**Kick-off: bone-anchored powered knee prosthesis, left leg**

A clinical research group has patients with a titanium implant in the thigh bone and electrodes on the remaining muscles. They need a complete powered leg, from implant to shoe, that fixes to the bone and follows those muscles. The first units must reach users soon. We will build 10 a year and expect details to change between them. This is a premium product: function and safety come before cost.

**The leg must**
- carry a 90 kg wearer at up to 2 m/s, with 1,100 N along the shank;
- give 85 N m rated and 175 N m peak at the knee, reach 344 deg/s, and help the wearer up from a chair at 90 degrees;
- bend from straight to at least 95 degrees, with a soft end at both limits;
- keep heel-strike shock out of the drive, and let us measure and control knee torque;
- yield no faster than 30 deg/s under 60 N m when power fails;
- release in a fall before the abutment yields, at 325 N m in bending;
- leave no current path from battery to body;
- know when the foot is loaded;
- take a fresh battery without tools;
- weigh at most 5 kg with shoe, without the implant;
- keep the knee within 190 mm between its mounting faces.

**It must fit**
- the abutment: a head 17 mm square on a 16 mm shank, ending 104 mm above the knee axis, with 16 electrode wires through it;
- standard prosthetic parts: four M6 screws on a 36 mm square, pyramids, 30 mm tube;
- the clinic's carbon foot, whose mounting face is 223 mm above the sole. The first wearer's knee axis is 556 mm above the sole.

Use is indoors and dry: treadmill, corridor, chairs.

Our shop mills, turns, grinds and does sheet metal work. Suppliers mould, cast, forge, print, laminate composites and assemble circuit boards.

The designer's answer:

Positions are from the knee axis on the straight leg.

## One ratio for torque and speed

A frameless outrunner motor, 89 mm across and 24 mm high, gives 4 N m peak and 3,000 rpm. That is 18,000 deg/s, and 18,000 / 344 = 52:1. At 52:1, 4 N m becomes 208 N m before friction, so 175 N m is within reach. The rated 85 N m asks 85 / 52 = 1.6 N m of the motor, also before friction.

## Fitting the drive into a shin

| Choice | Taken | Alternative | Why it loses |
|---|---|---|---|
| Reduction | Ball screw, 5 mm lead, on a 46 mm crank | Reducer on the knee axis | Motor, reducer and a torsion spring would stack beside a joint already 82 mm wide |
| What turns | The nut, inside the rotor; the screw slides through the motor | The screw | It needs 72 stroke + 23 nut + 40 motor = 135 mm between pivot and pin when folded. There are 90, or 109 with all 190 mm of height used |
| Elastic part | Fibre laminate leaf at the front of the shin | Steel leaf of the same rate | 5.4 mm of steel sees 1,240 MPa at full bend, and still about 1,090 if the leaf grows by the 19 mm left in height; both are beyond its fatigue strength |
| Crank angle | Dead centre at 113 degrees | Dead centre at 90 | No torque in a chair |

The motor swings in a fork, the moment arm, clamped to the leaf's lower end. Screw force therefore bends the leaf, and the leaf's give lowers the peak of a shock on the ball track. An in-line load cell measures the force.

## A lever that changes with the knee

With the leaf slack, the lever is 36 mm straight, 46 at 44 degrees, 40 at 70, 26 at 90 and 10 at 105. The screw's peak is 4 × 2π / 0.005 = 5.0 kN before friction, about 4.5 kN after it. At 90 degrees 4.5 kN × 26 mm = 117 N m for a short time, above the rated 85.

| Member | Load | Capacity |
|---|---|---|
| Drive current (0.095 N m/A) | 4 / 0.095 = 42 A | 60 A peak |
| Rotor bearings, an opposed pair of 71805 B, one loaded at a time | 5.0 kN thrust | about 14 kN static |
| Load cell | 4.5 kN | 4.5 kN, safe to 6.7 |
| Knee bearings, one 3902 a side | (4.5 + 1.1) / 2 = 2.8 kN | about 5.5 kN static |
| Crank pin, 12 mm, double shear | 4,500 / 226 = 20 MPa | hardened bearing steel |

## The leaf and its stops

The leaf is 42 wide, 8.6 thick and 86 free. A 3.6 mm carbon core lies between glass faces, because glass bears the stretch at the skin better. The whole has a bending modulus of about 50 GPa. The screw is 68.7 mm from the leaf's mid-plane, so the rate is 50,000 × 2,226 / (86 × 68.7²) = 274 N/mm.

The fork meets the base plate after 11.1 degrees, or 13.3 mm at the screw. That is about 3.6 kN, and the stops carry the rest of the peak. Skin stress there averages 44,000 × 4.3 × 0.194 / 86 = 430 MPa and reaches an estimated 535 at the worse clamp edge, against 1,100 MPa strength in bending. Two M8 bolts clamp each end, and two dowels an end square the leaf to frame and fork.

Polyurethane pads stop the knee at 5 degrees past straight and at 105 degrees.

## When current or balance is lost

A holding brake would lock the leg in mid-step. Instead, three transistors short the motor's phases unless they are actively held open, and the turning motor damps the knee. The estimate is 145 N m s/rad near 52:1, and it falls with the square of the ratio.

The connector at the abutment releases at 210 to 240 N m. The knee's own peak brings an estimated 153 N m to its hinge, and the abutment yields at 325. Stock connectors let go at about 70, below the knee's rated torque, so this one is a special build.

## Keeping battery and body apart

The metal frame is electrically one with the implant. The muscle amplifier therefore floats behind an isolated supply and isolated USB. The motor's encoder board lies on 2 mm of nylon, and the brake resistor's legs are potted in a printed guard.

## Making ten a year

Ten sets don't repay tooling, so metal is cut from stock and plastic is printed.

| Pieces | Material | Process and what it asks |
|---|---|---|
| Joint frame, rocker, side members, base plate, moment arm, clamp plates | aluminium 7075-T6 | Milled; corner radii for the cutter, bearing bores cut in line |
| Stator carrier, rotor hub | aluminium 7075-T6 | Turned, then milled |
| Leaf spring | pultruded GRP, carbon core | Drilled and milled from flat bar; faces stay as cured, so no outer fibre is cut between the clamps |
| Bumper, flexion pad | rubber PU | Laser-cut from sheet |
| Knee axle, pivot pins, preload nut | stainless steel 303 | Turned; the axle's seats ground |
| Nut flange, rod end | stainless steel 303 | Milled |
| Crank pin | bearing steel 100Cr6 | Turned, hardened, ground, because needles run on it |
| Encoder rings, heat sink | aluminium 6061-T6, 6063-T6 | Milled |
| Pylon | aluminium 7075-T6 | Tube, sawn to the wearer's length |
| Bay, covers, caps, amplifier case, lead holder, resistor guard, transmitter clip | PA12 | Nylon powder printing, no supports |
| Six circuit boards | FR4 | Made and assembled outside |

Bought: motor kit, ball screw and nut to drawing, bearings, load cell, servo drive, computer module, pyramids, tube clamps, foot, shoe and two 11.1 V packs in series.

## Leads that must bend

The motor swings, so its phase leads are tied to a printed holder on the stator carrier and the soldered joints don't flex. The amplifier's data lead crosses the knee in a slack loop. Leads crossing the electronics bay run in hooks on its front wall, away from the screw's free end. Two pressure pads in the shoe, under heel and forefoot, share one plug and report by radio, so no wire runs up from the foot.

## Assembly and service

1. Build the motor: stator, upper bearing, rotor, lower bearing, preload nut, encoder.
2. Pick a shim so the ball nut stands slightly proud, then screw down its flange. Add load cell and rod end, and cross-pin both joints.
3. Join rocker and frame on the axle. Hang the motor in the fork, pin the rod end to the crank, and clamp the leaf.
4. Add side members, base plate, pylon, bay and boards, then foot, shoe and amplifier.

The packs lift out after a strap and plugs are undone. A straight key reaches the pylon's alignment screws past the bay. The leaf's bolts are checked for 28 N m at each service.

## Check against the brief

| Target | Verdict |
|---|---|
| 90 kg, 2 m/s, 1,100 N | To be tested, with fatigue of leaf and side members first |
| 85 N m rated | To be tested for continuous heating. When rising, it is there to about 100 degrees: at the 95 asked the lever is 21 mm, and 4.5 kN × 21 mm = 95 N m for a short time |
| 175 N m peak | Missed outside about 12 to 77 degrees when extending. More takes a stronger drive and load cell, since the cell is already at its 4.5 kN: does the buyer want it? |
| 344 deg/s | Missed from about 15 to 67 degrees: 18,000 / 58 = 310 at worst. 3,000 rpm also needs field weakening, since 22.2 V × 100 rpm/V = 2,220. The motor must reach 344 × 58 / 6 = 3,325 rpm, by more voltage or field weakening, at a cost in weight or heat |
| Chair at 90 degrees | To be tested with a 90 kg wearer: 117 N m is there for a short time, but the torque that rising takes must still be worked out |
| Bend to 95 degrees, soft ends | Met: 105, padded at both ends |
| Shock and torque control | To be tested: above 3.6 kN the leaf lies on bare metal stops and gives no more. The ball screw's maker must state its static load. If screw or load cell can't bear the shock, the stops need pads or the leaf more stiffness |
| Follows the muscles | To be tested: the electrode leads reach the amplifier, and its isolated data lead the computer, but the control software must still be written |
| Yield without power, 30 deg/s | Missed at the straight leg and in deep bend: 60 / 145 = 0.41 rad/s, 24 deg/s, near 52:1, but 24 × (52 / 45)² = 32 deg/s when straight, where the ratio is 45:1, and 24 × (52 / 33)² = about 60 deg/s at 90 degrees, where it is 33:1. A hydraulic damper that engages without power must raise damping to 60 / 0.524 = 115 N m s/rad at every angle. Its room beside the 82 mm joint must still be checked |
| Release below 325 N m | To be tested: 210 to 240 specified. Whether the bone bears that is not known. The clinic must set each wearer's limit. The release must stay below it, and what the knee brings to the hinge must stay below the release |
| No path from battery to body | To be tested for leakage |
| Foot load sensed | To be tested at heel strike: the forefoot pad, 115 mm ahead of the pylon, would miss it, so a second lies under the heel. It reaches from 40 − 20 = 20 to 40 + 20 = 60 mm behind the pylon, and the foot's heel plate to 68 |
| Battery without tools | Met: one hook-and-loop strap and the plugs, all undone by hand |
| 5 kg | To be weighed: 4.35 to 4.6 kg by estimate, implant included. Without its 0.16 kg, 5 − 4.44 = 0.56 kg is left for damper, guard, cover and any added cells. Whether they fit in that is not known |
| 190 mm | Met: 15 + 156 = 171 |
| Foot and wearer's height | Met: 156 + 177 + 223 = 556 |
| Abutment and standard parts | Met: 17 mm square socket with a 16-pole contact, its floor 104 mm above the knee axis, M6 on a 36 mm square, pyramids, 30 mm tube |
| Cost | Not costed |
| First units soon | Not known: connector and ball screw are made to order, and their makers must name delivery times |

There are three more weak spots. The mechanism is open, which suits only dry rooms. At full bend the screw's end stands about 68 mm behind the knee axis, and 89 with the leaf on its stop. Either can crush a hand, so a guard must enclose rotor, linkage and the screw's whole travel; it costs bulk and cooling. The battery's cradle reaches 85 mm out from the leg's mid-plane, and its leads about 100. A snagged lead can cut power in mid-step, so a cover opened by hand must enclose them. It must leave the stop switch in reach and the voltmeter in sight, and its shape is still to be worked out.

The model below doesn't have these changes yet:
- Release waits for damper, guard, lead cover, control software, bone limit and motor speed, and for the tests still open above.
- It also waits for the buyer's answer on peak torque.

design.py (build123d, millimetres) builds the pieces and their assembly, and ends with product, the parts list, where each made piece names the folder of its shop programs. Its other words: bodies: what moves as one, the first standing still; joins: how the copies of a body hold; joints: a tree, each at 0 in the pose drawn; after: joints that move first; lifted: off the floor for this move; stops: copies that meet at the end of a range; loops: pins that close a linkage; couples: gears, screws, belts and cables; springs: their two ends; cables: drawn only; order: each copy with the way it comes from, and how far; show: about six seconds of the product at work; stands: false if it is held, hung or bolted down; mounted: what a wall, door or bench holds; flexes: a piece that bends as the hinge; carries: the load of its use; yearly: how many are made in a year; spec: the ratings, loads, sizes and flows of such a product; drives: what moves each axis; unit: two parts of one bought reducer or screw. Part 1 of 4:

FILE: design.py
"""Bone-anchored powered knee prosthesis, left leg: a series elastic ball screw knee on a passive carbon foot."""
import functools
import math

from build123d import *


# Shank and thigh pieces have the knee axis as X (+X is the outer side), +Y to the rear and +Z up the straight leg.
# Motor pieces have the motor pivot as origin and the screw as Z. Foot pieces stand on the sole, under the pylon.

# ---- pose and linkage
KNEE_HEIGHT, SHANK_LEAN, FLEXION = 534, 40, 70
EXTENDED, FLEXED = -5, 105              # a padded stop at each end; the crank's dead centre lies at 113, and at 108 with the spring on its stop
CRANK_L, CRANK_ANGLE = 46, 44           # crank pin behind and above the knee axis
CRANK = (CRANK_L * math.cos(math.radians(CRANK_ANGLE)), CRANK_L * math.sin(math.radians(CRANK_ANGLE)))
PIVOT = (48, -127)                      # motor pivot
TOP_FACE, BASE_FACE = 15, -156
LEAD = 5
SPRING_SWING = 11.1                     # 13 mm at the screw

# ---- holes
PITCH = {2: 0.4, 2.5: 0.45, 3: 0.5, 4: 0.7, 5: 0.8, 6: 1, 8: 1.25}
TAP_DRILL = {2: 1.6, 2.5: 2.05, 3: 2.5, 4: 3.3, 5: 4.2, 6: 5, 8: 6.8}
CLEAR = {2: 2.4, 2.5: 2.9, 3: 3.4, 4: 4.5, 5: 5.5, 6: 6.6, 8: 8.4}
DRILL_POINT, LEAD_IN, SINK_HEAD, SEAT_PLAY = 140, 0.4, 2.24, 0.03   # glued seats have SEAT_PLAY a side
TAPPING_D, TAPPING_PILOT, TAPPING_CLEAR = 2.9, 2.3, 3.3
DOWEL_FIT, REAM_STOCK, REAM_PAST, DRILL_PAST = 0.02, 0.2, 1, 1.6    # a dowel's hole is DOWEL_FIT tight, or as much loose

# ---- leaf spring and clamps
SPRING_W, SPRING_BACK, SPRING_TOP, SPRING_FREE = 42, -16.4, -16, 86
SPRING_T, SPRING_CORE = 8.6, 3.6        # 274 kN/m at the screw; a carbon core between two faces of black glass fibre
CLAMP_H, CLAMP_T, CLAMP_R, CLAMP_EDGE = 23, 8, 3, 2
CLAMP_PLATE_H = CLAMP_H - 1             # short of its seat at both ends: the lower plate swings clear of the base plate
SPRING_FRONT = SPRING_BACK - SPRING_T
SPRING_BOTTOM = SPRING_TOP - SPRING_FREE - 2 * CLAMP_H
SPRING_MID = (SPRING_TOP + SPRING_BOTTOM) / 2
BOLT_X = (-10, 10)
BOLT_Z = (SPRING_TOP - CLAMP_H / 2, SPRING_BOTTOM + CLAMP_H / 2)
DOWEL_D, DOWEL_L, DOWEL_SUNK = 3, 10, 5.5                                       # they square the leaf, and with it the motor, to the frame
DOWEL_X, DOWEL_Z = (-17, 17), (SPRING_TOP - 5, SPRING_BOTTOM + 5)               # beyond the bolts, where the leaf isn't bent
SEAT_EASE = 0.5                                                                 # no sharp edge bears on the leaf
SPRING_DOT, SPRING_DOT_Z = (14, 1), -62

# ---- joint frame
FRAME_X, GAP_X, TAB_X, CHEEK_R, GAP_R = 34, 25.8, 31, 19.5, 3.2
FRAME_FRONT, FRAME_REAR, SHOULDER_Z, EAR_Z, TONGUE_Z = -28, 24.5, -24, -40, -52
CREST_ANGLES = (155, 20)                                                        # where the cheek leaves its circle, front and rear
FRAME_FOOT = [(FRAME_REAR, EAR_Z, 3), (14, EAR_Z, 4.5), (10, TONGUE_Z, 3), (-12, TONGUE_Z, 3), (-17, EAR_Z, 4.5), (FRAME_FRONT, EAR_Z, 3)]
SEAT_REAR, ROOF_Z, SHELF_Y, SHELF_Z, REAR_R = -2.6, -15, (-24, -11), -10, 4.2    # the spring seat; its shelf carries the bumper
SEAT_BOTTOM, LIP_FRONT = SPRING_TOP - CLAMP_H, -10.5                            # the lip under the seat carries the flexion pad
KEY_TOP, KEY_TIP, KEY_Z, KEY_R, KEY_PLAY = 11, 7, -38, 3.5, 0.05                # the cheek's key in the side member
SIDE_SCREWS = [(-18, -32), (18, -32), (0, -46)]
KNEE_BEARING, KNEE_SPLIT, BEARING_PRESS = (15, 28, 10), 19.2, 0.015             # double-row 3902 in an M6 seat
RING_CIRCLE, RING_SCREWS, RING_TAP = 17, 5, 5.5
GROOVE_W, GROOVE_DEPTH = 3.4, 2                                                 # for the encoder's lead
BUMPER, BUMPER_R = (44, 10, 5), 2                                               # the extension stop
FLEXION_PAD, FLEXION_PAD_R, PAD_PROUD = (50, 10, 3), 4.5, 1                     # squeezed flush, it leaves the rocker flat on the seat
BUMPER_Y, FLEXION_PAD_Z = SHELF_Y[0] + BUMPER[1] / 2, SEAT_BOTTOM - FLEXION_PAD[1] / 2 - 0.5
LIP_REAR = SEAT_REAR + PAD_PROUD - FLEXION_PAD[2]

# ---- rocker
ROCKER_X, HUB_R, BOSS_D, BOSS_X = 25, 12.5, 19, 25.5
NOSE_Y, NOSE_R, HEEL_L, HEEL_R = -27, 6, 52, 2                                  # the nose meets the bumper and the heel the flexion pad
CRANK_R, FORK_X, FORK_Z, SLOT_X, SLOT_Y, ROCKER_BLEND, ROCKER_EDGE = 10, 16, 21, 7, 19, 4.2, 1
CELL_ROOM_X, CELL_ROOMS = 13.5, [(16.5, 12.2, 12.5), (38, 18, 4.2)]             # front, top, radius: the load cell's way, also on a squeezed bumper
ADAPTER_HOLES = [(x, y) for x in (-18, 18) for y in (-18, 18)]                  # four-hole adapter: M6 on a 36 square
ADAPTER_TAP, HEAD_WAY = 10.6, 14                                                # the heads of the adapter's rear screws pass the fork
AXLE_D, AXLE_BORE = 15.01, 15.03                                                # m5 in the bearings, sliding in the rocker
AXLE_FLAT, AXLE_FLAT_W, AXLE_HOLLOW = 6.5, 8, (10, 66)
AXLE_X = BOSS_X + KNEE_BEARING[2]
MAGNET_D, MAGNET_H, MAGNET_SEAT = 6, 2.5, 1.7
PIN_D, PIN_BORE, PIN_CHAMFER = 12, 11.97, 0.6                                   # h5 under the needles, pressed in the fork

# ---- encoder ring and cap
RING_H, RING_PILOT, RING_BORE, RING_SEAT, RING_SEAT_D, NOTCH_Z = 6.6, 28.1, 24.6, 5, 28.4, 2.2
RING_FLOAT, RING_EDGE, NOTCH_R = 0.05, 2.5, 2.2                                 # the rings don't squeeze the bearings
RING_PILOT_H, PLUG_WAY = AXLE_X - FRAME_X + RING_FLOAT, 9                       # the encoder's plug goes in from below
CAP_D, CAP_H, SMALL_BOARD_T = 28.2, 1.2, 1

# ---- side members and base plate
SIDE_FRONT = [(FRAME_FRONT, SHOULDER_Z, 1), (-27.5, -60, 300), (-25.5, -149, 1)]
SIDE_REAR = [(16.5, -149, 1), (6, -127, 20), (6, -88, 60), (FRAME_REAR, -42, 30), (FRAME_REAR, SHOULDER_Z, 1)]   # waist set forward for the motor
CROWN = [(34.5, SHOULDER_Z), (42, -98), (36, -149)]                             # bow of the outer face
FACET_X, FACET_ANGLE = 40.4, 12                                                 # the face falls off toward the shin
FOOT_X, FOOT_Z, SPOT_X, SPOT_D = 28, -135, 33.8, 8.5
PANEL_DEPTH, PANEL = 1.8, [(-22.5, -58, 6), (0, -58, 6), (0, -131, 6), (-21, -131, 6)]
SCOOP_R, SCOOP = 8, [(31, 5, -100), (29, 7, -126)]                              # centres of its round ends: the motor's room on a fully bent spring
FOOT_BLEND_Z = FOOT_Z + math.sqrt(SCOOP_R ** 2 - (SCOOP_R - TAB_X + FOOT_X) ** 2)       # the foot runs out into the inner face on the scoop's radius
RESISTOR, RESISTOR_HOLE, RESISTOR_AT, RESISTOR_TAP = (16, 21, 5), 5.5, (-11, -92), 6    # TO-247 in the inner panel
LEG_GUARD, LEG_GUARD_WALL, LEG_GUARD_SCREW = (19, 6), 1.4, -20.5                # over the resistor's legs
BASE_T, BASE_X, BASE_Y, BASE_R, BASE_BORE = 7, 36, 26, 4, 26
BASE_TOP = BASE_FACE + BASE_T
LUG_Y, LUG_FOOT, LUG_TIP, LUG_Z, LUG_R = -5.5, 10, 6.5, -138, 3
BASE_SCREW_X, BASE_SCREW_Y, BASE_SCREW_TAP = 32, (-21, 9), 9
POST_X, POST_Y, POST_R = 5, (15, 22), 2                                         # stops the moment arm
BAY_SCREWS = [(x, y) for x in (-31, 31) for y in (LUG_Y, 17.5)]
BAY_SCREW_TAP = 7

# ---- moment arm and motor pivots
ARM_BOSS_R, ARM_IN, ARM_OUT, ARM_CROTCH, ARM_BLEND = 10.5, 26.1, 32.1, 3.2, 12          # crotch and underside are the spring's stops
ARM_TOP, ARM_BOTTOM, ARM_TAP = SPRING_BOTTOM + CLAMP_H, SPRING_BOTTOM, 15.5
ARM_SIDE = [(SPRING_BACK, ARM_BOTTOM, 0), (17, -142.9, 40), (50, -136, 0), (43, -118, 0), (18, -132, 20), (0, -132, 5.2), (-6, ARM_TOP, 3), (SPRING_BACK, ARM_TOP, 0)]
ARM_PLAN_OUT = [(SPRING_W / 2, SPRING_BACK, 0), (SPRING_W / 2, -12, 8), (26, -2, 8), (26, 27.5, 10), (ARM_OUT, 37, 10), (ARM_OUT, 60, 0)]
ARM_PLAN_IN = [(ARM_IN, 60, 0), (ARM_IN, 35.5, 5.2), (9, 25, 10), (9, ARM_CROTCH, 5.2)]
BUSH_D, BUSH_OD, BUSH_FLANGE, BUSH_FLANGE_T, BUSH_L = 12, 14, 20, 1, 7
BUSH_PRESS, PIVOT_PIN_D, PIVOT_PLAY, PIVOT_HEAD_D, PIVOT_HEAD_T = 0.06, 11.96, 0.2, 16, 2   # fits
EAR_BORE, PIVOT_SPIGOT, PIVOT_SPIGOT_L = 9, 8.97, 5.5
NUT_FLATS, NUT_FLANGE, NUT_THREAD, NUT_H = 8, (11.8, 1), 5, 7.1                 # DIN 6926 M5

# ---- motor, heights above the pivot
CAN_D, CAN_BOTTOM, CAN_TOP, RIM_Z, RIM_SPIGOT_Z, BELL_Z = 89, 16, 40, 36, 34, 37
IRON_ID, MAGNET_ID, POLES, POLE_W = 85.6, 82, 42, 4.8
STATOR_OD, STATOR_ID, STATOR_Z, SLOTS, COIL_R, COIL_END = 81, 60, (17, 33), 36, (32.5, 39.3), 2.5
ROTOR_BEARING, ROTOR_SPLIT = (25, 37, 7), 31                                    # 71805, back to back
CARRIER_TOP, CARRIER_BOTTOM, CARRIER_FLANGE_D, CARRIER_MOUTH, CARRIER_WAIST = 31, 13, 63, 38, 33.5
LOWER_SEAT, UPPER_SEAT = 21, 24                                                 # shoulders of the two bearings
EAR_X, EAR_IN, EAR_FLAT_Z, EAR_R, EAR_BLEND, EAR_BLANK_D = 25, CARRIER_MOUTH / 2, 7, 8, 3.5, 56
VENT_D, VENT_CIRCLE, VENT_ANGLES = 7, 24.5, (45, 90, 135, 225, 270, 315)
HUB_SHOULDER_D, HUB_BOSS_D, HUB_BOSS_Z, HUB_END, HUB_BORE = 28.4, 37, 32, 7, 14
HUB_THREAD, HUB_PITCH, RELIEF_D, RELIEF_Z = 24, 1, 22.6, (12.5, 14.5)
BALL_NUT_D, BALL_NUT_L, COLLAR_D, COLLAR_FLATS, COLLAR_R = 20, 23, 17, 15, 1.8
NUT_NIP, COLLAR_BORE = 0.03, 12.6                                               # the nut's body stands just proud of the hub: the flange clamps it and seats on the hub
SHIM_T, SHIM_PLAY = 0.2, 0.1                                                    # DIN 988 under the nut, picked from 0.1 to 0.3 to set that within 0.025
BALL_NUT_Z, FLANGE_Z = CAN_TOP + NUT_NIP - BALL_NUT_L, CAN_TOP + NUT_NIP
NUT_SEAT_Z = BALL_NUT_Z - SHIM_T
FLANGE_D, FLANGE_H, FLANGE_CIRCLE, FLANGE_SCREWS, FLANGE_TAP = 36, 3.5, 14, 6, 5.5
PRELOAD_D, PRELOAD_SEAT_D, PRELOAD_STEP, PRELOAD_END, CASTLE_W, CASTLE_H = 30, 28, 12.5, 6, 4, 2
POLE_RING_D, POLE_RING_H = 36, 6                                                # 190 mT at the chip facing a pole and 50 between the poles; it needs 40
READER_Y, READER_W, READER_SCREWS, READER_TAP = (18.7, 36), 26, [(-9.5, 26), (9.5, 26)], 6
READER_GAP, CREEPAGE = 2, 4                                                     # insulation between the encoder's copper and the frame, which is one with the implant
HOLDER_T, HOLDER_SCREW = 3, (23, 14.5)                                          # the lead holder: the encoder's insulator, and the grip of the motor's leads
HOLDER = [(0, 0), (0, 40), (40, 40), (40, 9), (27.5, 9), (25.5, 12, 2), (12, 12)]
TONGUE_ANGLE, TONGUE_W, TONGUE_ROOT, TONGUE_TIE = 25, 7.2, 29, 41.5             # the drive's leads are tied under it
STALK_ANGLE, STALK_R, STALK_END = 50, 28, -4                                    # and the brake's to this

# ---- screw, load cell and rod end, lengths below the crank pin
EYE_D, EYE_W, NEEDLE, EYE_BORE = 24, 13, (12, 18, 12), 17.98                    # HK1212 in its N6 seat
ROD_D, ROD_L, ROD_NECK = 12, 22, 12.5                                           # the round shank passes the pyramid's plate, also on a squeezed bumper
STUD_D, STUD_PITCH, STUD_L, STUD_TAP = 8, 1, 6, 7.5
CROSS_PIN, CROSS_PIN_IN = (2, 10), 3.5                                          # m6 in H7; the hole goes on through each stud once it is tight
CELL_D, CELL_H, CELL_FLATS = 25, 13, 22                                         # spanner flats
SCREW_D, SCREW_L, SCREW_ROOT, SCREW_BORE, BALL_R = 12, 125, 10.1, 5, 1.2        # the track runs from end to end
SCREW_KEY, SCREW_KEY_L = 6, 5                                                   # hexagon socket in the free end

# ---- pyramid adapters, tube clamps and pylon: the modular prosthetic standard with 30 mm tube
PLATE_W, PLATE_T, PLATE_R, DOME_R, DOME_TOP, PYRAMID_H, PYRAMID_NECK, PYRAMID_LEAN = 50, 5, 7, 32, 10, 21, 11.2, 15
RECEIVER_D, RECEIVER_Z, RECEIVER_ROOM, GRIP_Z, SET_SCREW_L = 40, (6.5, 25), 21, 17, 12
ALIGNMENT, PYRAMID_TURN = 7, 45         # degrees of tilt; the knee's pyramids are turned, so that a key passes crank and bay
SLEEVE_D, TUBE_SEAT, SLEEVE_TOP, SLIT_W, PINCH_Y, PINCH_Z, PINCH_X = 35, 26, 50, 2, 21, 43, 8
PINCH_BAND_D, PINCH_BAND_Z = 37, 36
PYLON_D, PYLON_WALL = 30, 2
FOOT_TOP, SOLE, TOE_OUT = -333, -556, 5
PYLON_L = BASE_FACE - FOOT_TOP - 2 * TUBE_SEAT

# ---- electronics bay
WALL, BAY_X, BAY_FRONT, BAY_REAR, BAY_BOTTOM, BAY_R = 3, 38, -31, 26, -226, 3
PYLON_ROOM = math.ceil(PYLON_D / 2 + (BASE_FACE + DOME_R - DOME_TOP - BAY_BOTTOM) * math.tan(math.radians(ALIGNMENT)))
TRAY_Y, TRAY_Z, TRAY_POST = (BAY_FRONT, 48), (-245, -145), 3
BOX_X, BOX_Y, BOX_Z, COVER_WALL, COVER_SINK = 61, (BAY_FRONT, 58), (-243, BASE_FACE), 2, 4
COVER_SCREWS = [(-25.5, -237.5), (-25.5, -161.5), (52.5, -237.5), (52.5, -174.5)]
KEY_WAY_W, KEY_WAY_R, KEY_FLOOR = 12.4, 5, -171                                 # a straight key reaches each set screw of the pylon's clamp at any alignment
KEY_ASIDE = KEY_WAY_W / math.sqrt(2)
CABLE_WAYS, BOX_VENTS, VENT_W = [(-16, 0), (4, 29)], range(-14, 16, 5), 2
CROSS_Y, CROSS_Z, CROSS_HOOKS, HOOK_W, HOOK_T = (-28, -24.6), (-190.6, -181.6), (-20, 20), 4, 1.4  # leads cross the bay on its front wall, far from the screw
CROSS_WAYS = {1: (-23.4, -181), -1: (-18, -176)}                                # rear and top edge of their way through each side wall
BOSS_OD, POST_D, KEY_HOLE, WELL_D, TAB_T, TAB_W, BOARD_SCREW_L = 7, 6.4, 7, 6.2, 5, 9, 9.5
TIE_BARS, TIE_BAR_W, TIE_X, TIE_Z = {"motor": (-7, 49), "amplifier": (12, 53), "battery": (24.5, 52)}, 6.4, (46, 55), -159.5
TIE_W, TIE_T, TIE_HEAD = 2.5, 1, (4, 3, 4)
COVER_SEAT = BOX_X - COVER_SINK - COVER_WALL
BOARD_T, SOCKET_H = 1.6, 4.3
CARRIER_SIZE, CARRIER_AT = (96, 72), (11, -195)
CARRIER_NOTCH = (26, 25)                                                        # its upper rear corner gives way to the key
CARRIER_HOLES = [(u, v) for u in (-43, 43) for v in (-27, 5)] + [(u, 32) for u in (-43, 20)]
MODULE, MODULE_V = (70, 36, 6), -11
SOCKET_V, SOCKET_PEGS = 3.5, [(34.4, 1.6), (-34.4, 1.1)]                        # SO-DIMM 260 socket
SINK_L, SINK_W, SINK_BASE, SINK_FOOT, SINK_FOOT_T, SINK_HOLE, FINS, FIN_T, FIN_H = 77.2, 44, 2.5, 8, 2, 3.2, 20, 1.2, 7
PAD, PAD_GAP = (30, 26, 1.5), 1.2
DRIVE_PLATE, DRIVE_SINK = 3, (40, 20, 6)
DRIVE, DRIVE_AT, DRIVE_HOLES = (58, 38, 12), (-5, -200), [(u, v) for u in (-25.5, 25.5) for v in (-15.5, 15.5)]
BRAKE_SIZE, BRAKE_AT, BRAKE_HOLES, BRAKE_POST = (58, 30), (42, -212), [(u, v) for u in (-15, 25) for v in (-10, 10)], 4
BRAKE_PHASES, BRAKE_SOCKETS = 17.8, {"drive": (-24, 5), "stop": (-24, -5)}
BRAKE_WAY, BRAKE_WAY_D, BRAKE_TIE, SLEEVE = (11, -237), 6, (54.5, -176), 7
ANTENNA, ANTENNA_AT, ANTENNA_WAY = (6, 15, 0.4), (-33, -19), (-25, -230)        # under the floor, facing the shoe
COVER_RIBS, RIB_W, RIB_H, GUARD_H = (46, 53), 2, 1.5, 6                         # guard of the stop switch
POWER_SIZE, POWER_AT, POWER_HOLES, BOX_POST = (68, 32), (33, -205.5), [(-30, -12), (30, 12), (-30, 12), (30, -12)], 2.5
PACK, PACK_Y, PACK_Z, CRADLE_H = (22, 32, 62), (-3, 29), -210, 12
STRAP_Z, STRAP_W, STRAP_T = -181, 20, 1.2
POD_X, POD_Y, POD_Z, METER, METER_Y = 78, (-7, 32), -238, (9, 13, 22), 3
CARRIER_SOCKETS = {"knee": (33, 21), "load cell": (10.5, 31), "amplifier": (1.5, 31), "drive": (-7, 31), "supply": (-31, 31), "service": (43.5, 18)}
POWER_SOCKETS = {"battery": (-29, 0), "drive": (29, 0), "amplifier": (-16, -11.5), "computer": (-4, -11.5), "meter": (8, -11.5)}
HEAVY_PITCH, HEAVY_HOLE, LIGHT_PITCH = 7.2, 3, 4.6                              # wires soldered into the boards
KNEE_SOCKET, READER_SOCKET, READER_CHIP = (0, -6.8), (0, 32.2), (0, 21.2)
SWITCH_X, SWITCH_HOLE, SWITCH_ROOM, SWITCH_CATCH, POD_WAY = 69, (12.9, 19.2), 11.5, 1.4, (-2, 18)
XT60, XT30, USB_PLUG, FERRITE, TIE_MOUNT = (16, 8, 30), (10, 5.5, 18), (8, 5.5, 22), (2, 15, 26), (12, 12, 3)
MAIN_PLUG_AT, KNEE_PLUG_AT, DATA_PLUG_AT = (74, 24, -133), (45, 4, -14), (-46, -23, 3)
FERRITE_AT, TIE_MOUNTS = (-57, -26, -121), [(-17, -50, 0), (-12, -122, -PANEL_DEPTH)]
PACK_PLUGS_AT = [(88, 30, -169), (88, 53, -190)]
BALANCE_PLUG, BALANCE_PLUGS_AT = (4, 12, 8), [(80, -28, -184), (86, 62, -224)]

# ---- implant connector and amplifier
CONNECTOR_X, CONNECTOR_Y, CONNECTOR_Z, NECK_D, NECK_TOP = 24, (-22, 32), (42, 98), 30, 120
CONNECTOR_FOOT_D, CONNECTOR_FLATS, CONNECTOR_HEEL = 36, 32, 16                  # flats and heel pass the crank at any alignment
RELEASE_AT, RELEASE_D = (-8, 54), 16                                            # the hinge that lets go in bending
ABUTMENT_D, HEAD_W, HEAD_Z, FIXTURE_D, FIXTURE_Z = 16, 17, 104, 22, (146, 226)  # in the thigh
AMP_X, AMP_Y, AMP_Z, AMP_WALL, AMP_R, LID_T = 42, (-53, -22), (41, 102), 2, 3, 2
BAND_Z, BAND_T, BAND_SPLIT, BAND_SCREW_X, BAND_GAP = (56, 84), 4, 14, 33, 1
AMP_BOARD, AMP_HOLES, AMP_POST = (78, 54), [(u, v) for u in (-34, 34) for v in (-22, 22)], 3
AMP_MID = sum(AMP_Z) / 2
LAMP_AT, LEAD_PLUG, SHELF_X = (-20, 78), (8, 18, 11), (37, 40)
LEAD_PLUGS, AMP_KEYS = [(-6, 107), (5, 94)], [(-2, 65), (5, 65)]
AMP_WINDOW, LID_SLOT, LID_STRIP = ((-55, -44), (58, 84)), ((-26, -13), (55, 58)), (-38, -29)
LID_VENTS, LID_VENT_D, LID_SLIT = [*[(x, 77) for x in range(-3, 22, 8)], (-3, 87), (5, 87)], 2, ((-13, -11), (63, 70))
LEAD_WAY, GROMMET_AT = ((-42, -32), (75, 88)), (24, -38)
GROMMET_BORE, GROMMET_HOLE, GROMMET_D, GROMMET_LIP = 4.4, 8, 11, 1.5
AMP_ARM = [(CONNECTOR_X + 0.3, AMP_Y[1]), (CONNECTOR_X + 8, AMP_Y[1]), (CONNECTOR_X + BAND_T, -14), (CONNECTOR_X + BAND_T, 0),
           (BAND_SCREW_X + 4, 4), (BAND_SCREW_X + 4, BAND_SPLIT), (CONNECTOR_X + 0.3, BAND_SPLIT)]
SHELF = [(AMP_Y[1] - 1, BAND_Z[1] - 4), (BAND_SPLIT, BAND_Z[1] - 4), (BAND_SPLIT, AMP_Z[1], 2), (4, 114, 2), (-16, 114, 2), (AMP_Y[1] - 1, AMP_Z[1] - 3)]
AMP_SOCKETS = {"supply": (24, -21), "data": (-24, -21), "flexor": (34, 8.5), "extensor": (34, -8.5)}

# ---- foot and shoe; rows are (forward, inner, outer, high, fullness above)
BLADE_W, BLADE_T, HEEL_T = 48, 7, 4
BLADE = [(-22, 219.5, 0), (63, 219.5, 38), (63, 158, 45), (-20, 78, 150), (-105, 36, 120), (-155, 37, 0)]
WEDGE = [(-35, 70), (-15, 80), (-10, 56, 12), (15, 47), (-50, 36), (-38, 53, 12)]
INSOLE = [(110, 52, 0), (55, 48, 150), (-100, 23, 250), (-170, 24, 80), (-215, 34, 0)]
TREAD = [(110, 32, 0), (60, 14, 80), (-20, 9, 300), (-100, 6, 200), (-160, 14, 70), (-215, 37, 0)]
GROUND = [(110, 29, 0), (60, 11, 80), (-20, 5, 300), (-100, 0, 200), (-160, 8, 70), (-215, 29, 0)]
SOLE_PLAN = [(0, 91), (28, 82), (42, 55), (43, 10), (49, -35), (59, -80), (54, -130), (32, -176), (0, -193), (-31, -177), (-48, -130), (-50, -85), (-41, -30), (-40, 15), (-41, 55), (-28, 82)]
UPPER_ROWS = [(-87, -36, 37, 175, 3.2), (-45, -38, 40, 175, 3.2), (-10, -38, 41, 170, 3), (20, -38, 44, 136, 2.6), (55, -43, 52, 102, 2.3),
              (90, -48, 56, 79, 2.3), (125, -47, 53, 64, 2.4), (155, -41, 43, 56, 2.5), (191, -34, 34, 50, 2.5)]
FLEX_GROOVES = [(-168, 14), (-148, 9.5), (-126, 6), (-104, 3.5), (-82, 3.5), (-60, 4.5), (-36, 6), (-10, 8), (18, 10), (44, 12)]
SOLE_RIBS, SOLE_RIB_W, SOLE_RIB_LEAN, SOLE_RIB_DEPTH = range(-96, 50, 9), 3, 25, 0.8
COLLAR = [(110, 134, 0), (72, 128, 15), (40, 100, 30), (4, 112, 10), (-4, 150, 0)]
UPPER_T, SHELL_T, SHELL_TOP, TONGUE_TOP, THROAT_W, THROAT_Y, EYESTAY_W = 3, 4, 150, 138, 30, -88, 10
TONGUE_PATCH, OVERLAY_T = [(19, -18), (12, -28)], 2
TOE_CAP, HEEL_COUNTER = [(-168, 20), (-182, 46), (-220, 46), (-220, 20)], [(62, 20), (62, 70, 15), (110, 100), (110, 20)]
FOOT_BOLT, FOOT_WASHER = (10, 16, 6), (30, 2)                                   # thread, head and its height; the washer spreads it on the blade
LAST_FLOOR, THROAT_X, LACE_START, LACE_PITCH, LACE_ROWS = 14, 5, 90, 14, 5
CLIP_X, CLIP_Y, CLIP_Z, CLIP_W, CLIP_T, CLIP_BITE = (36, 43), 42, (50, 108), 30, 1.5, 0.7
CHARGE_NOTCH = 13
PAD_PLUG, PAD_PLUG_AT = (6, 4.5, 12), (38, 42, 146)
RADIO, FORCE_PAD, FORCE_PAD_Y, FORCE_PAD_Z = (24, 52, 1.6), (40, 0.5), -115, 23  # pad
HEEL_PAD_AT, HEEL_PAD_RISE = (40, 44.8), 0.15                                   # the second pad follows the insole's slope


# ================================================================ sketches and holes
def outline(corners, closed=True):
    """A face inside (u, v, radius) corners; an open line if not closed."""
    points = [Vector(c[0], c[1]) for c in corners]
    bends = []
    for i, p in enumerate(points):
        radius = corners[i][2] if len(corners[i]) > 2 else 0
        if not radius:
            bends.append((p, None, p))
            continue
        a, b = (points[i - 1] - p).normalized(), (points[(i + 1) % len(points)] - p).normalized()
        half = math.radians(a.get_angle(b)) / 2
        reach = radius / math.tan(half)
        bends.append((p + a * reach, p + (a + b).normalized() * (radius / math.sin(half) - radius), p + b * reach))
    edges = []
    for i, (start, middle, end) in enumerate(bends):
        if middle is not None:
            edges.append(Edge.make_three_point_arc(start, middle, end))
        following = bends[(i + 1) % len(bends)][0]
        if (closed or i < len(bends) - 1) and (following - end).length > 1e-6:
            edges.append(Edge.make_line(end, following))
    if not closed:
        return Wire(edges)
    face = Face(Wire(edges))
    return face if face.normal_at().Z > 0 else -face


def rectangle(u, v, radius=0):
    return outline([(u[0], v[0], radius), (u[1], v[0], radius), (u[1], v[1], radius), (u[0], v[1], radius)])


def side(x):
    """The plane at x, with Y and Z as its axes."""
    return Plane.YZ.offset(x)


def front(y):
    """The plane at y, with X and Z as its axes; it faces forward."""
    return Plane.XZ.offset(-y)


def level(z):
    return Plane.XY.offset(z)


def block(x, y, z, mode=Mode.ADD, radius=0):
    extrude(level(z[0]) * rectangle(x, y, radius), amount=z[1] - z[0], mode=mode)


def turned(profile, mode=Mode.ADD):
    """Revolves (radius, z) corners about Z."""
    revolve(Plane.XZ * outline(profile), Axis.Z, mode=mode)


def holes(places, out, profile):
    """Cuts a hole of (radius, depth) profile at each place, into the face that looks toward out."""
    section = outline([(0, 0), *[(r, -depth) for r, depth in profile]])
    cutter = Solid.revolve(Plane.XZ * section, 360, Axis.Z)
    add([Plane(origin=p, z_dir=out).location * cutter for p in places], mode=Mode.SUBTRACT)


def plain(d, depth):
    return [(d / 2, 0), (d / 2, depth), (0, depth)]


def seat(d, depth, through=True):
    """A fitting bore with its lead-in, at both ends if it goes through."""
    far = [(d / 2, depth - LEAD_IN), (d / 2 + LEAD_IN, depth)] if through else [(d / 2, depth)]
    return [(d / 2 + LEAD_IN, 0), (d / 2, LEAD_IN), *far, (0, depth)]


def drill_depth(d, thread, pitch=None):
    return thread + 1.6 * (pitch or PITCH[d])


def tapped(d, thread, pitch=None):
    """A blind thread, drilled on past the tap."""
    core, depth = (d - pitch if pitch else TAP_DRILL[d]) / 2, drill_depth(d, thread, pitch)
    return [(d / 2, 0), (d / 2, thread), (core, thread), (core, depth), (0, depth + core / math.tan(math.radians(DRILL_POINT / 2)))]


def reamed(d, depth):
    """A blind hole for a dowel, reamed and drilled on past it."""
    core, end = (round(d, 1) - REAM_STOCK) / 2, depth + DRILL_PAST
    return [(d / 2 + LEAD_IN, 0), (d / 2, LEAD_IN), (d / 2, depth + REAM_PAST), (core, depth + REAM_PAST), (core, end),
            (0, end + core / math.tan(math.radians(DRILL_POINT / 2)))]


def sunk(d, depth):
    """Clearance hole and countersink for ISO 10642."""
    head = SINK_HEAD * d / 2
    return [(head, 0), (CLEAR[d] / 2, head - CLEAR[d] / 2), (CLEAR[d] / 2, depth), (0, depth)]


def circle_of(radius, count, start=0):
    return [(radius * math.cos(a), radius * math.sin(a)) for a in (math.radians(start + 360 * k / count) for k in range(count))]


def nearest(shapes, *points):
    return [shapes.sort_by_distance(p)[0] for p in points]


def mirrored(corners):
    """Corners on +u, followed by their images on -u."""
    return [*corners, *[(-c[0], *c[1:]) for c in reversed(corners)]]


RING_HOLES = circle_of(RING_CIRCLE, RING_SCREWS, 90)
FLANGE_HOLES = circle_of(FLANGE_CIRCLE, FLANGE_SCREWS)
VENTS = [circle_of(VENT_CIRCLE, 1, a)[0] for a in VENT_ANGLES]


def key_line(play):
    """Where cheek and side member meet, from rear to front."""
    z = SHOULDER_Z
    return mirrored([(KEY_TOP + play, z, KEY_R - play), (KEY_TIP + play, KEY_Z - play, KEY_R + play)])


def lug_line(play):
    """The base plate's lug in the foot of a side member, from front to rear."""
    half = [(-LUG_FOOT - play, BASE_TOP, LUG_R + play), (-LUG_TIP - play, LUG_Z + play, LUG_R + play)]
    return [(LUG_Y + y, z, r) for y, z, r in mirrored(half)]


# ================================================================ knee joint
def make_joint_frame():
    with BuildPart() as frame:
        with BuildSketch(Plane.YZ):
            with BuildLine():
                front_top, rear_top = (circle_of(CHEEK_R, 1, angle)[0] for angle in CREST_ANGLES)
                crest = ThreePointArc(front_top, (0, CHEEK_R), rear_top)
                TangentArc(rear_top, (FRAME_REAR, SHOULDER_Z), tangent=crest % 1)
                TangentArc(front_top, (FRAME_FRONT, SHOULDER_Z), tangent=-(crest % 0))
                add(outline([(FRAME_REAR, SHOULDER_Z), *FRAME_FOOT, (FRAME_FRONT, SHOULDER_Z)], closed=False))
            make_face()
        extrude(amount=FRAME_X, both=True)
        # between the cheeks only the spring seat is left, with its shelf above and its lip below
        gap, far = (-GAP_X, GAP_X), 60
        extrude(front(far) * rectangle(gap, (SHELF_Z, far), GAP_R), amount=2 * far, mode=Mode.SUBTRACT)
        extrude(front(SHELF_Y[1]) * rectangle(gap, (ROOF_Z, far), REAR_R), amount=-far, mode=Mode.SUBTRACT)
        extrude(front(SPRING_BACK) * rectangle(gap, (-far, SPRING_TOP), GAP_R), amount=far, mode=Mode.SUBTRACT)
        extrude(front(LIP_FRONT) * rectangle(gap, (-far, SEAT_BOTTOM), GAP_R), amount=far, mode=Mode.SUBTRACT)
        extrude(front(LIP_REAR) * rectangle(gap, (-far, SEAT_BOTTOM), REAR_R), amount=-far, mode=Mode.SUBTRACT)
        block(gap, (SEAT_REAR, far), (-far, far), Mode.SUBTRACT)
        block(gap, (-far, SHELF_Y[0]), (-far, far), Mode.SUBTRACT)
        eased = outline([(SPRING_BACK, SEAT_BOTTOM + SEAT_EASE), (SPRING_BACK, SEAT_BOTTOM), (SPRING_BACK + SEAT_EASE, SEAT_BOTTOM)])
        extrude(Plane.YZ * eased, amount=SPRING_W / 2, both=True, mode=Mode.SUBTRACT)
        recess = outline([(-far, -far), (far, -far), (far, SHOULDER_Z), *key_line(0), (-far, SHOULDER_Z)])
        groove = rectangle((-GROOVE_W / 2, GROOVE_W / 2), (KEY_Z - 2, -RING_CIRCLE), GROOVE_W / 2 - 0.2)
        for way in (1, -1):
            out = (way, 0, 0)
            extrude(side(way * FRAME_X) * recess, amount=-way * (FRAME_X - TAB_X), mode=Mode.SUBTRACT)
            extrude(side(way * FRAME_X) * groove, amount=-way * GROOVE_DEPTH, mode=Mode.SUBTRACT)
            holes([(way * FRAME_X, y, z) for y, z in RING_HOLES], out, tapped(2, RING_TAP))
            holes([(way * TAB_X, y, z) for y, z in SIDE_SCREWS], out, plain(4, TAB_X - GAP_X))
        holes([(FRAME_X, 0, 0)], (1, 0, 0), seat(KNEE_BEARING[1] - BEARING_PRESS, 2 * FRAME_X))
        holes([(x, SPRING_BACK, BOLT_Z[0]) for x in BOLT_X], (0, -1, 0), plain(8, SEAT_REAR - SPRING_BACK))
        holes([(x, SPRING_BACK, DOWEL_Z[0]) for x in DOWEL_X], (0, -1, 0), reamed(DOWEL_D - DOWEL_FIT, DOWEL_SUNK))
    return frame.part


def on_thigh(flexion, y, z):
    """The point of the thigh that lies at (y, z) of the shank when the knee is bent so far."""
    a = math.radians(flexion)
    return y * math.cos(a) - z * math.sin(a), y * math.sin(a) + z * math.cos(a)


def make_rocker():
    bumper_top, pad_face, throat_z = SHELF_Z + BUMPER[2], SEAT_REAR + PAD_PROUD, TOP_FACE + ROCKER_BLEND
    nose, heel = on_thigh(EXTENDED, NOSE_Y, bumper_top), on_thigh(FLEXED, pad_face, -HEEL_L)
    throat = (CRANK[0] - math.sqrt((CRANK_R + ROCKER_BLEND) ** 2 - (CRANK[1] - throat_z) ** 2), throat_z)
    to_heel = Vector(heel) - Vector(CRANK)
    back = Vector(CRANK) + to_heel.normalized().rotate(Axis.Z, math.degrees(math.acos(CRANK_R / to_heel.length))) * CRANK_R
    under_nose, under_heel = on_thigh(EXTENDED, -HUB_R, bumper_top), on_thigh(FLEXED, pad_face, -HUB_R)
    with BuildPart() as rocker:
        with BuildSketch(Plane.YZ) as profile:
            add(outline([(NOSE_Y, TOP_FACE, HEEL_R), (*nose, NOSE_R), on_thigh(EXTENDED, 0, bumper_top), on_thigh(FLEXED, pad_face, 0),
                         (*heel, HEEL_R), (back.X, back.Y), CRANK, throat, (throat[0], TOP_FACE)]))
            Circle(HUB_R)
            with Locations(CRANK):
                Circle(CRANK_R)
            with Locations(throat):
                Circle(ROCKER_BLEND, mode=Mode.SUBTRACT)
            fillet(nearest(profile.vertices(), under_nose, under_heel), ROCKER_BLEND)
        extrude(amount=ROCKER_X, both=True)
        for way in (1, -1):
            block(sorted((way * FORK_X, way * 40)), (0, 70), (FORK_Z, 50), Mode.SUBTRACT)
        chamfer(rocker.faces().sort_by(Axis.X)[0].edges() + rocker.faces().sort_by(Axis.X)[-1].edges(), ROCKER_EDGE)
        Cylinder(BOSS_D / 2, 2 * BOSS_X, rotation=(0, 90, 0))
        # the slot of the crank fork, and the load cell's room under it
        block((-SLOT_X, SLOT_X), (SLOT_Y, 70), (0, 50), Mode.SUBTRACT, ROCKER_BLEND)
        for y, z, radius in CELL_ROOMS:
            block((-CELL_ROOM_X, CELL_ROOM_X), (y, 80), (0, z), Mode.SUBTRACT, radius)
        holes([(BOSS_X, 0, 0)], (1, 0, 0), seat(AXLE_BORE, 2 * BOSS_X))
        holes([(FORK_X, *CRANK)], (1, 0, 0), seat(PIN_BORE, 2 * FORK_X))
        holes([(x, y, TOP_FACE) for x, y in ADAPTER_HOLES if y < 0], (0, 0, 1), tapped(6, ADAPTER_TAP))
        holes([(x, y, TOP_FACE) for x, y in ADAPTER_HOLES if y > 0], (0, 0, 1), plain(6, TOP_FACE))
        holes([(x, y, FORK_Z) for x, y in ADAPTER_HOLES if y > 0], (0, 0, -1), plain(HEAD_WAY, 3 * CRANK_R))
        holes([(0, 0, TOP_FACE)], (0, 0, 1), plain(5, TOP_FACE))  # set screw on the axle's flat
    return rocker.part


def make_knee_axle():
    r = AXLE_D / 2
    with BuildPart() as axle:
        turned([(0, -AXLE_X), (r - 0.5, -AXLE_X), (r, 0.5 - AXLE_X), (r, AXLE_X - 0.5), (r - 0.5, AXLE_X), (0, AXLE_X)])
        holes([(0, 0, AXLE_X)], (0, 0, 1), plain(MAGNET_D + 0.1, MAGNET_SEAT))
        holes([(0, 0, -AXLE_X)], (0, 0, -1), plain(*AXLE_HOLLOW))
        block((-r, r), (AXLE_FLAT, r + 1), (-AXLE_FLAT_W / 2, AXLE_FLAT_W / 2), Mode.SUBTRACT)
    return axle.part


def make_crank_pin():
    with BuildPart() as pin:
        Cylinder(PIN_D / 2, 2 * FORK_X)
        chamfer(pin.edges().filter_by(GeomType.CIRCLE), PIN_CHAMFER)
    return pin.part


def make_encoder_ring():
    """Sits on a knee bearing and holds it in its cheek; z = 0 lies on the cheek, +Y is up."""
    pilot = RING_PILOT / 2
    with BuildPart() as ring:
        turned([(RING_BORE / 2, RING_PILOT_H), (pilot, RING_PILOT_H), (pilot, LEAD_IN), (pilot + LEAD_IN, 0), (CHEEK_R, 0), (CHEEK_R, RING_H - RING_EDGE),
                (CHEEK_R - RING_EDGE, RING_H), (RING_SEAT_D / 2, RING_H), (RING_SEAT_D / 2, RING_SEAT), (RING_BORE / 2, RING_SEAT)])
        holes([(x, y, RING_H) for x, y in RING_HOLES], (0, 0, 1), plain(CLEAR[2], RING_H))
        for angle in range(90, 450, 360 // RING_SCREWS):
            notch = outline([(RING_CIRCLE - NOTCH_R, -NOTCH_R, NOTCH_R), (CHEEK_R + 3, -NOTCH_R), (CHEEK_R + 3, NOTCH_R), (RING_CIRCLE - NOTCH_R, NOTCH_R, NOTCH_R)])
            extrude(level(NOTCH_Z) * notch.rotate(Axis.Z, angle), amount=RING_H, mode=Mode.SUBTRACT)
        block((-PLUG_WAY / 2, PLUG_WAY / 2), (-CHEEK_R - 1, 0), (0, RING_SEAT), Mode.SUBTRACT)
    return ring.part


def make_encoder_cap(height=CAP_H):
    with BuildPart() as cap:
        Cylinder(CAP_D / 2, height, align=(Align.CENTER, Align.CENTER, Align.MIN))
        chamfer(cap.edges().sort_by(Axis.Z)[-1], 0.5)
    return cap.part


def make_blank_cap():
    return make_encoder_cap(CAP_H + SMALL_BOARD_T)


def make_joint_encoder_board():
    with BuildPart() as board:
        Cylinder(CAP_D / 2, SMALL_BOARD_T, align=(Align.CENTER, Align.CENTER, Align.MIN))
    return board.part


def make_bumper(size=BUMPER, radius=BUMPER_R):
    with BuildPart() as bumper:
        with BuildSketch():
            RectangleRounded(size[0], size[1], radius)
        extrude(amount=size[2])
    return bumper.part


def make_flexion_pad():
    return make_bumper(FLEXION_PAD, FLEXION_PAD_R)


# ================================================================ shank structure
FACET = Pos(FACET_X, 0, 0) * Rot(0, 0, -FACET_ANGLE) * Plane.YZ.location
INNER_FACET = Rot(0, 0, 180) * Pos(FACET_X, 0, 0) * Rot(0, 0, FACET_ANGLE) * Plane.YZ.location

RESISTOR_SEAT = Plane(INNER_FACET * Pos(-RESISTOR_AT[0], RESISTOR_AT[1], -PANEL_DEPTH))
RESISTOR_SCREWS = [(0, 0), (0, LEG_GUARD_SCREW)]


def make_outer_side_member():
    profile = outline([*SIDE_FRONT, *lug_line(0.1), *SIDE_REAR, *key_line(KEY_PLAY)])
    with BuildPart() as member:
        with BuildSketch(Plane.XZ):
            with BuildLine():
                ThreePointArc(*CROWN)
                Polyline(CROWN[-1], (FOOT_X, BASE_TOP), (FOOT_X, FOOT_Z))
                RadiusArc((FOOT_X, FOOT_Z), (TAB_X, FOOT_BLEND_Z), -SCOOP_R)
                Polyline((TAB_X, FOOT_BLEND_Z), (TAB_X, SHOULDER_Z), CROWN[0])
            make_face()
        extrude(amount=40, both=True)
        extrude(side(FOOT_X - 1) * profile, amount=20, mode=Mode.INTERSECT)
        extrude(FACET * rectangle((-50, 50), (-160, 0)), amount=10, mode=Mode.SUBTRACT)
        extrude(FACET * outline(PANEL), amount=-PANEL_DEPTH, mode=Mode.SUBTRACT)
        scoop, end = Plane(SCOOP[0], z_dir=Vector(SCOOP[1]) - Vector(SCOOP[0])), math.dist(*SCOOP) + SCOOP_R
        section = Plane.XZ * outline([(0, -SCOOP_R), (SCOOP_R, -SCOOP_R, SCOOP_R), (SCOOP_R, end, SCOOP_R), (0, end)])
        revolve(scoop * section, Axis(scoop.origin, scoop.z_dir), mode=Mode.SUBTRACT)
        holes([(SPOT_X + 6, y, z) for y, z in SIDE_SCREWS], (1, 0, 0), [(SPOT_D / 2, 0), (SPOT_D / 2, 6), (CLEAR[4] / 2, 6), (CLEAR[4] / 2, 12), (0, 12)])
        holes([(BASE_SCREW_X, y, BASE_TOP) for y in BASE_SCREW_Y], (0, 0, -1), tapped(4, BASE_SCREW_TAP))
    return member.part


def make_inner_side_member():
    with BuildPart() as member:
        mirror(make_outer_side_member(), Plane.YZ)
        holes(on(RESISTOR_SEAT, RESISTOR_SCREWS), RESISTOR_SEAT.z_dir, plain(3, RESISTOR_TAP))
    return member.part


def make_base_plate():
    with BuildPart() as base:
        block((-BASE_X, BASE_X), (-BASE_Y, BASE_Y), (BASE_FACE, BASE_TOP), radius=BASE_R)
        y = BASE_Y - BASE_R
        lug = outline([(-y, BASE_FACE), (-y, BASE_TOP), *lug_line(0), (y, BASE_TOP), (y, BASE_FACE)])
        for way in (1, -1):
            extrude(side(way * FOOT_X) * lug, amount=way * (BASE_X - FOOT_X))
        block((-POST_X, POST_X), POST_Y, (BASE_TOP, LUG_Z), radius=POST_R)
        under = (0, 0, -1)
        holes([(0, 0, BASE_FACE)], under, plain(BASE_BORE, BASE_T))
        holes([(x, y, BASE_FACE) for x, y in ADAPTER_HOLES], under, plain(6, BASE_T))
        holes([(way * BASE_SCREW_X, y, BASE_FACE) for way in (1, -1) for y in BASE_SCREW_Y], under, plain(CLEAR[4], BASE_T))
        holes([(x, y, BASE_FACE) for x, y in BAY_SCREWS], under, tapped(3, BAY_SCREW_TAP))
    return base.part


def make_leaf_spring():
    """A flat laminate with its fibres along Z, unbroken from clamp to clamp."""
    with BuildPart() as spring:
        extrude(front(SPRING_BACK) * rectangle((-SPRING_W / 2, SPRING_W / 2), (SPRING_BOTTOM, SPRING_TOP), CLAMP_R), amount=SPRING_T)
        holes([(x, SPRING_FRONT, z) for x in BOLT_X for z in BOLT_Z], (0, -1, 0), plain(CLEAR[8], SPRING_T))
        holes([(x, SPRING_FRONT, z) for x in DOWEL_X for z in DOWEL_Z], (0, -1, 0), plain(DOWEL_D + DOWEL_FIT, SPRING_T))
    return spring.part


def make_clamp_plate():
    with BuildPart() as plate:
        with BuildSketch():
            RectangleRounded(SPRING_W, CLAMP_PLATE_H, CLAMP_R)
        extrude(amount=CLAMP_T)
        fillet(plate.edges().group_by(Axis.Z)[-1], CLAMP_EDGE)
        holes([(x, 0, CLAMP_T) for x in BOLT_X], (0, 0, 1), plain(CLEAR[8], CLAMP_T))
    return plate.part


def make_moment_arm():
    with BuildPart() as arm:
        with BuildSketch(Plane.YZ) as profile:
            add(outline(ARM_SIDE))
            with Locations(PIVOT):
                Circle(ARM_BOSS_R)
            fillet(nearest(profile.vertices(), (PIVOT[0] - ARM_BOSS_R, PIVOT[1] + ARM_BOSS_R)), ARM_BLEND)
        extrude(amount=ARM_OUT + 1, both=True)
        plan = outline(mirrored([*ARM_PLAN_OUT, *ARM_PLAN_IN]))
        extrude(level(ARM_BOTTOM - 1) * plan, amount=40, mode=Mode.INTERSECT)
        for way in (1, -1):
            holes([(way * ARM_OUT, *PIVOT)], (way, 0, 0), seat(BUSH_OD, ARM_OUT - ARM_IN, through=False))
        holes([(x, SPRING_BACK, BOLT_Z[1]) for x in BOLT_X], (0, -1, 0), tapped(8, ARM_TAP))
        holes([(x, SPRING_BACK, DOWEL_Z[1]) for x in DOWEL_X], (0, -1, 0), reamed(DOWEL_D - DOWEL_FIT, DOWEL_SUNK))
        chamfer(arm.edges().filter_by(Axis.X).sort_by_distance((0, SPRING_BACK, ARM_TOP))[0], SEAT_EASE)
    return arm.part


PIVOT_PIN_L = ARM_OUT + PIVOT_PLAY - EAR_X


def make_pivot_pin():
    """z = 0 at the shoulder that the through screw draws onto the ear; the head keeps the prong in place."""
    r, spigot, head, bore, top = PIVOT_PIN_D / 2, PIVOT_SPIGOT / 2, PIVOT_HEAD_D / 2, CLEAR[5] / 2, PIVOT_PIN_L + PIVOT_HEAD_T
    with BuildPart() as pin:
        turned([(bore, -PIVOT_SPIGOT_L), (spigot - LEAD_IN, -PIVOT_SPIGOT_L), (spigot, LEAD_IN - PIVOT_SPIGOT_L), (spigot, 0), (r - 0.2, 0), (r, 0.2),
                (r, PIVOT_PIN_L), (head, PIVOT_PIN_L), (head, top - 0.5), (head - 0.5, top), (bore, top)])
    return pin.part


def make_pivot_bush():
    bore, r, end = BUSH_D / 2 + 0.02, (BUSH_OD + BUSH_PRESS) / 2, BUSH_L - BUSH_FLANGE_T
    with BuildPart() as bush:
        turned([(bore, -BUSH_FLANGE_T), (BUSH_FLANGE / 2, -BUSH_FLANGE_T), (BUSH_FLANGE / 2, 0), (r, 0), (r, end - 0.5), (r - 0.2, end), (bore, end)])
    return bush.part


# ================================================================ motor
def carrier_profile():
    bore, r = (ROTOR_BEARING[1] - BEARING_PRESS) / 2, STATOR_ID / 2 - SEAT_PLAY
    return [(CARRIER_MOUTH / 2, -EAR_R), (EAR_BLANK_D / 2, -EAR_R), (EAR_BLANK_D / 2, CARRIER_BOTTOM), (CARRIER_FLANGE_D / 2, CARRIER_BOTTOM),
            (CARRIER_FLANGE_D / 2, STATOR_Z[0]), (r, STATOR_Z[0]), (r, CARRIER_TOP - 0.5), (r - 0.5, CARRIER_TOP), (bore + LEAD_IN, CARRIER_TOP),
            (bore, CARRIER_TOP - LEAD_IN), (bore, UPPER_SEAT), (CARRIER_WAIST / 2, UPPER_SEAT), (CARRIER_WAIST / 2, LOWER_SEAT), (bore, LOWER_SEAT),
            (bore, CARRIER_BOTTOM + 1), (CARRIER_MOUTH / 2, CARRIER_BOTTOM + 0.5)]


def make_stator_carrier():
    with BuildPart() as carrier:
        turned(carrier_profile())
        # of the skirt only two ears are left
        with BuildSketch(Plane.YZ) as ears:
            add(outline(mirrored([(EAR_R, 0), (EAR_R, CARRIER_BOTTOM, EAR_BLEND), (40, CARRIER_BOTTOM), (40, 40)])))
            Circle(EAR_R)
        extrude(amount=40, both=True, mode=Mode.INTERSECT)
        block((-EAR_IN, EAR_IN), (-20, 20), (-20, EAR_FLAT_Z), Mode.SUBTRACT)  # flats for the nuts
        for way in (1, -1):
            block(sorted((way * EAR_X, way * 40)), (-20, 20), (-20, CARRIER_BOTTOM), Mode.SUBTRACT)
            holes([(way * EAR_X, 0, 0)], (way, 0, 0), seat(EAR_BORE, EAR_X, through=False))
        holes([(x, y, CARRIER_TOP) for x, y in VENTS], (0, 0, 1), plain(VENT_D, CARRIER_TOP - CARRIER_BOTTOM))
        holes([(x, y, CARRIER_BOTTOM) for x, y in (*READER_SCREWS, HOLDER_SCREW)], (0, 0, -1), tapped(2, READER_TAP))
    return carrier.part


HUB_SPIGOT_D, JOURNAL_TOP = IRON_ID - 2 * SEAT_PLAY, UPPER_SEAT + ROTOR_BEARING[2]
SLIDING_D, TIGHT_D = ROTOR_BEARING[0] - 0.01, ROTOR_BEARING[0] + 0.01           # the lower inner ring slides as the nut preloads it


def make_rotor_hub():
    journal, tight, spigot, shoulder = SLIDING_D / 2, TIGHT_D / 2, HUB_SPIGOT_D / 2, JOURNAL_TOP
    with BuildPart() as hub:
        turned([(HUB_BORE / 2, HUB_END), (HUB_THREAD / 2 - 0.7, HUB_END), (HUB_THREAD / 2, HUB_END + 0.7), (HUB_THREAD / 2, RELIEF_Z[0]),
                (RELIEF_D / 2, RELIEF_Z[0]), (RELIEF_D / 2, RELIEF_Z[1]), (journal - 0.3, RELIEF_Z[1]), (journal, RELIEF_Z[1] + 0.3),
                (journal, UPPER_SEAT - 1), (tight, UPPER_SEAT), (tight, shoulder), (HUB_SHOULDER_D / 2, shoulder), (HUB_SHOULDER_D / 2, HUB_BOSS_Z), (HUB_BOSS_D / 2, HUB_BOSS_Z), (HUB_BOSS_D / 2, BELL_Z),
                (MAGNET_ID / 2, BELL_Z), (MAGNET_ID / 2, RIM_SPIGOT_Z), (spigot - 0.3, RIM_SPIGOT_Z), (spigot, RIM_SPIGOT_Z + 0.3), (spigot, RIM_Z),
                (CAN_D / 2, RIM_Z), (CAN_D / 2, CAN_TOP - 1), (CAN_D / 2 - 1, CAN_TOP), (BALL_NUT_D / 2 + LEAD_IN, CAN_TOP),
                (BALL_NUT_D / 2, CAN_TOP - LEAD_IN), (BALL_NUT_D / 2, NUT_SEAT_Z), (HUB_BORE / 2, NUT_SEAT_Z)])
        holes([(x, y, CAN_TOP) for x, y in FLANGE_HOLES], (0, 0, 1), tapped(3, FLANGE_TAP))
    return hub.part


def collar_section(play):
    """The ball nut's collar with its two driving flats."""
    with BuildSketch(mode=Mode.PRIVATE) as collar:
        Circle(COLLAR_D / 2 + play)
        Rectangle(COLLAR_FLATS + 2 * play, 2 * COLLAR_D, mode=Mode.INTERSECT)
        fillet(collar.vertices().filter_by(lambda v: abs(v.Y) > 1), COLLAR_R + play)
    return collar.sketch


def make_nut_flange():
    with BuildPart() as flange:
        Cylinder(FLANGE_D / 2, FLANGE_H, align=(Align.CENTER, Align.CENTER, Align.MIN))
        chamfer(flange.edges().sort_by(Axis.Z)[-1], 0.3)
        extrude(collar_section(0.04), amount=FLANGE_H, mode=Mode.SUBTRACT)
        holes([(x, y, FLANGE_H) for x, y in FLANGE_HOLES], (0, 0, 1), sunk(3, FLANGE_H))
    return flange.part


PRELOAD_TOP = LOWER_SEAT - ROTOR_BEARING[2]


def make_preload_nut():
    bore, r = HUB_THREAD / 2, PRELOAD_SEAT_D / 2 - SEAT_PLAY
    with BuildPart() as nut:
        turned([(bore, PRELOAD_END), (r - 0.3, PRELOAD_END), (r, PRELOAD_END + 0.3), (r, PRELOAD_STEP), (PRELOAD_D / 2, PRELOAD_STEP), (PRELOAD_D / 2, PRELOAD_TOP), (bore, PRELOAD_TOP)])
        slot, across, height = (-CASTLE_W / 2, CASTLE_W / 2), (-PRELOAD_D, PRELOAD_D), (PRELOAD_END, PRELOAD_END + CASTLE_H)
        block(slot, across, height, Mode.SUBTRACT)
        block(across, slot, height, Mode.SUBTRACT)
    return nut.part


def make_motor_encoder_board():
    with BuildPart() as board:
        block((-READER_W / 2, READER_W / 2), READER_Y, (0, SMALL_BOARD_T), radius=2)
        holes([(x, y, SMALL_BOARD_T) for x, y in READER_SCREWS], (0, 0, 1), plain(2.2, SMALL_BOARD_T))
    return board.part


TONGUE, STALK = Rot(0, 0, TONGUE_ANGLE), Rot(0, 0, STALK_ANGLE)
TONGUE_FACE = CARRIER_BOTTOM - TIE_T


def make_lead_holder():
    """Lies between the carrier and the encoder board; the leads are tied to it before they reach the coils."""
    top, rim, half, slot = CARRIER_BOTTOM, CARRIER_FLANGE_D / 2, TIE_BAR_W / 2, TIE_W / 2 + 0.3
    low, pad = top - HOLDER_T, (-READER_W / 2 - 0.3, READER_W / 2 + 0.3)
    with BuildPart() as holder:
        with BuildSketch(level(low)):
            Circle(rim)
            Circle(READER_Y[0], mode=Mode.SUBTRACT)
            add(outline(HOLDER), mode=Mode.INTERSECT)
            add(rectangle((0, pad[1]), (0, rim)), mode=Mode.SUBTRACT)
        extrude(amount=HOLDER_T)
        block((pad[0], pad[1] + 2), (READER_Y[0], READER_Y[1] + 0.3), (top - READER_GAP, top), radius=1)
        tip, under = TONGUE_TIE + half, TONGUE_FACE - HOLDER_T
        tongue = outline([(TONGUE_ROOT, top), (rim, top), (rim + 2, TONGUE_FACE), (tip, TONGUE_FACE), (tip, under), (rim + 2, under), (rim, low), (TONGUE_ROOT, low)])
        extrude(TONGUE * Plane.XZ.location * tongue, amount=TONGUE_W / 2, both=True)
        extrude(TONGUE * rectangle((TONGUE_TIE - half - TIE_T - 0.6, TONGUE_TIE - half), (-slot, slot)), amount=top, mode=Mode.SUBTRACT)
        stalk = outline([(STALK_R, top), (STALK_R + HOLDER_T, top), (STALK_R + HOLDER_T, STALK_END), (STALK_R - TIE_T, STALK_END), (STALK_R - TIE_T, -slot), (STALK_R, -slot)])
        extrude(STALK * Plane.XZ.location * stalk, amount=half, both=True)
        holes([(*VENTS[0], top)], (0, 0, 1), plain(VENT_D, HOLDER_T))
        holes([(x, y, top) for x, y in (*READER_SCREWS, HOLDER_SCREW)], (0, 0, 1), plain(CLEAR[2], HOLDER_T))
    return holder.part
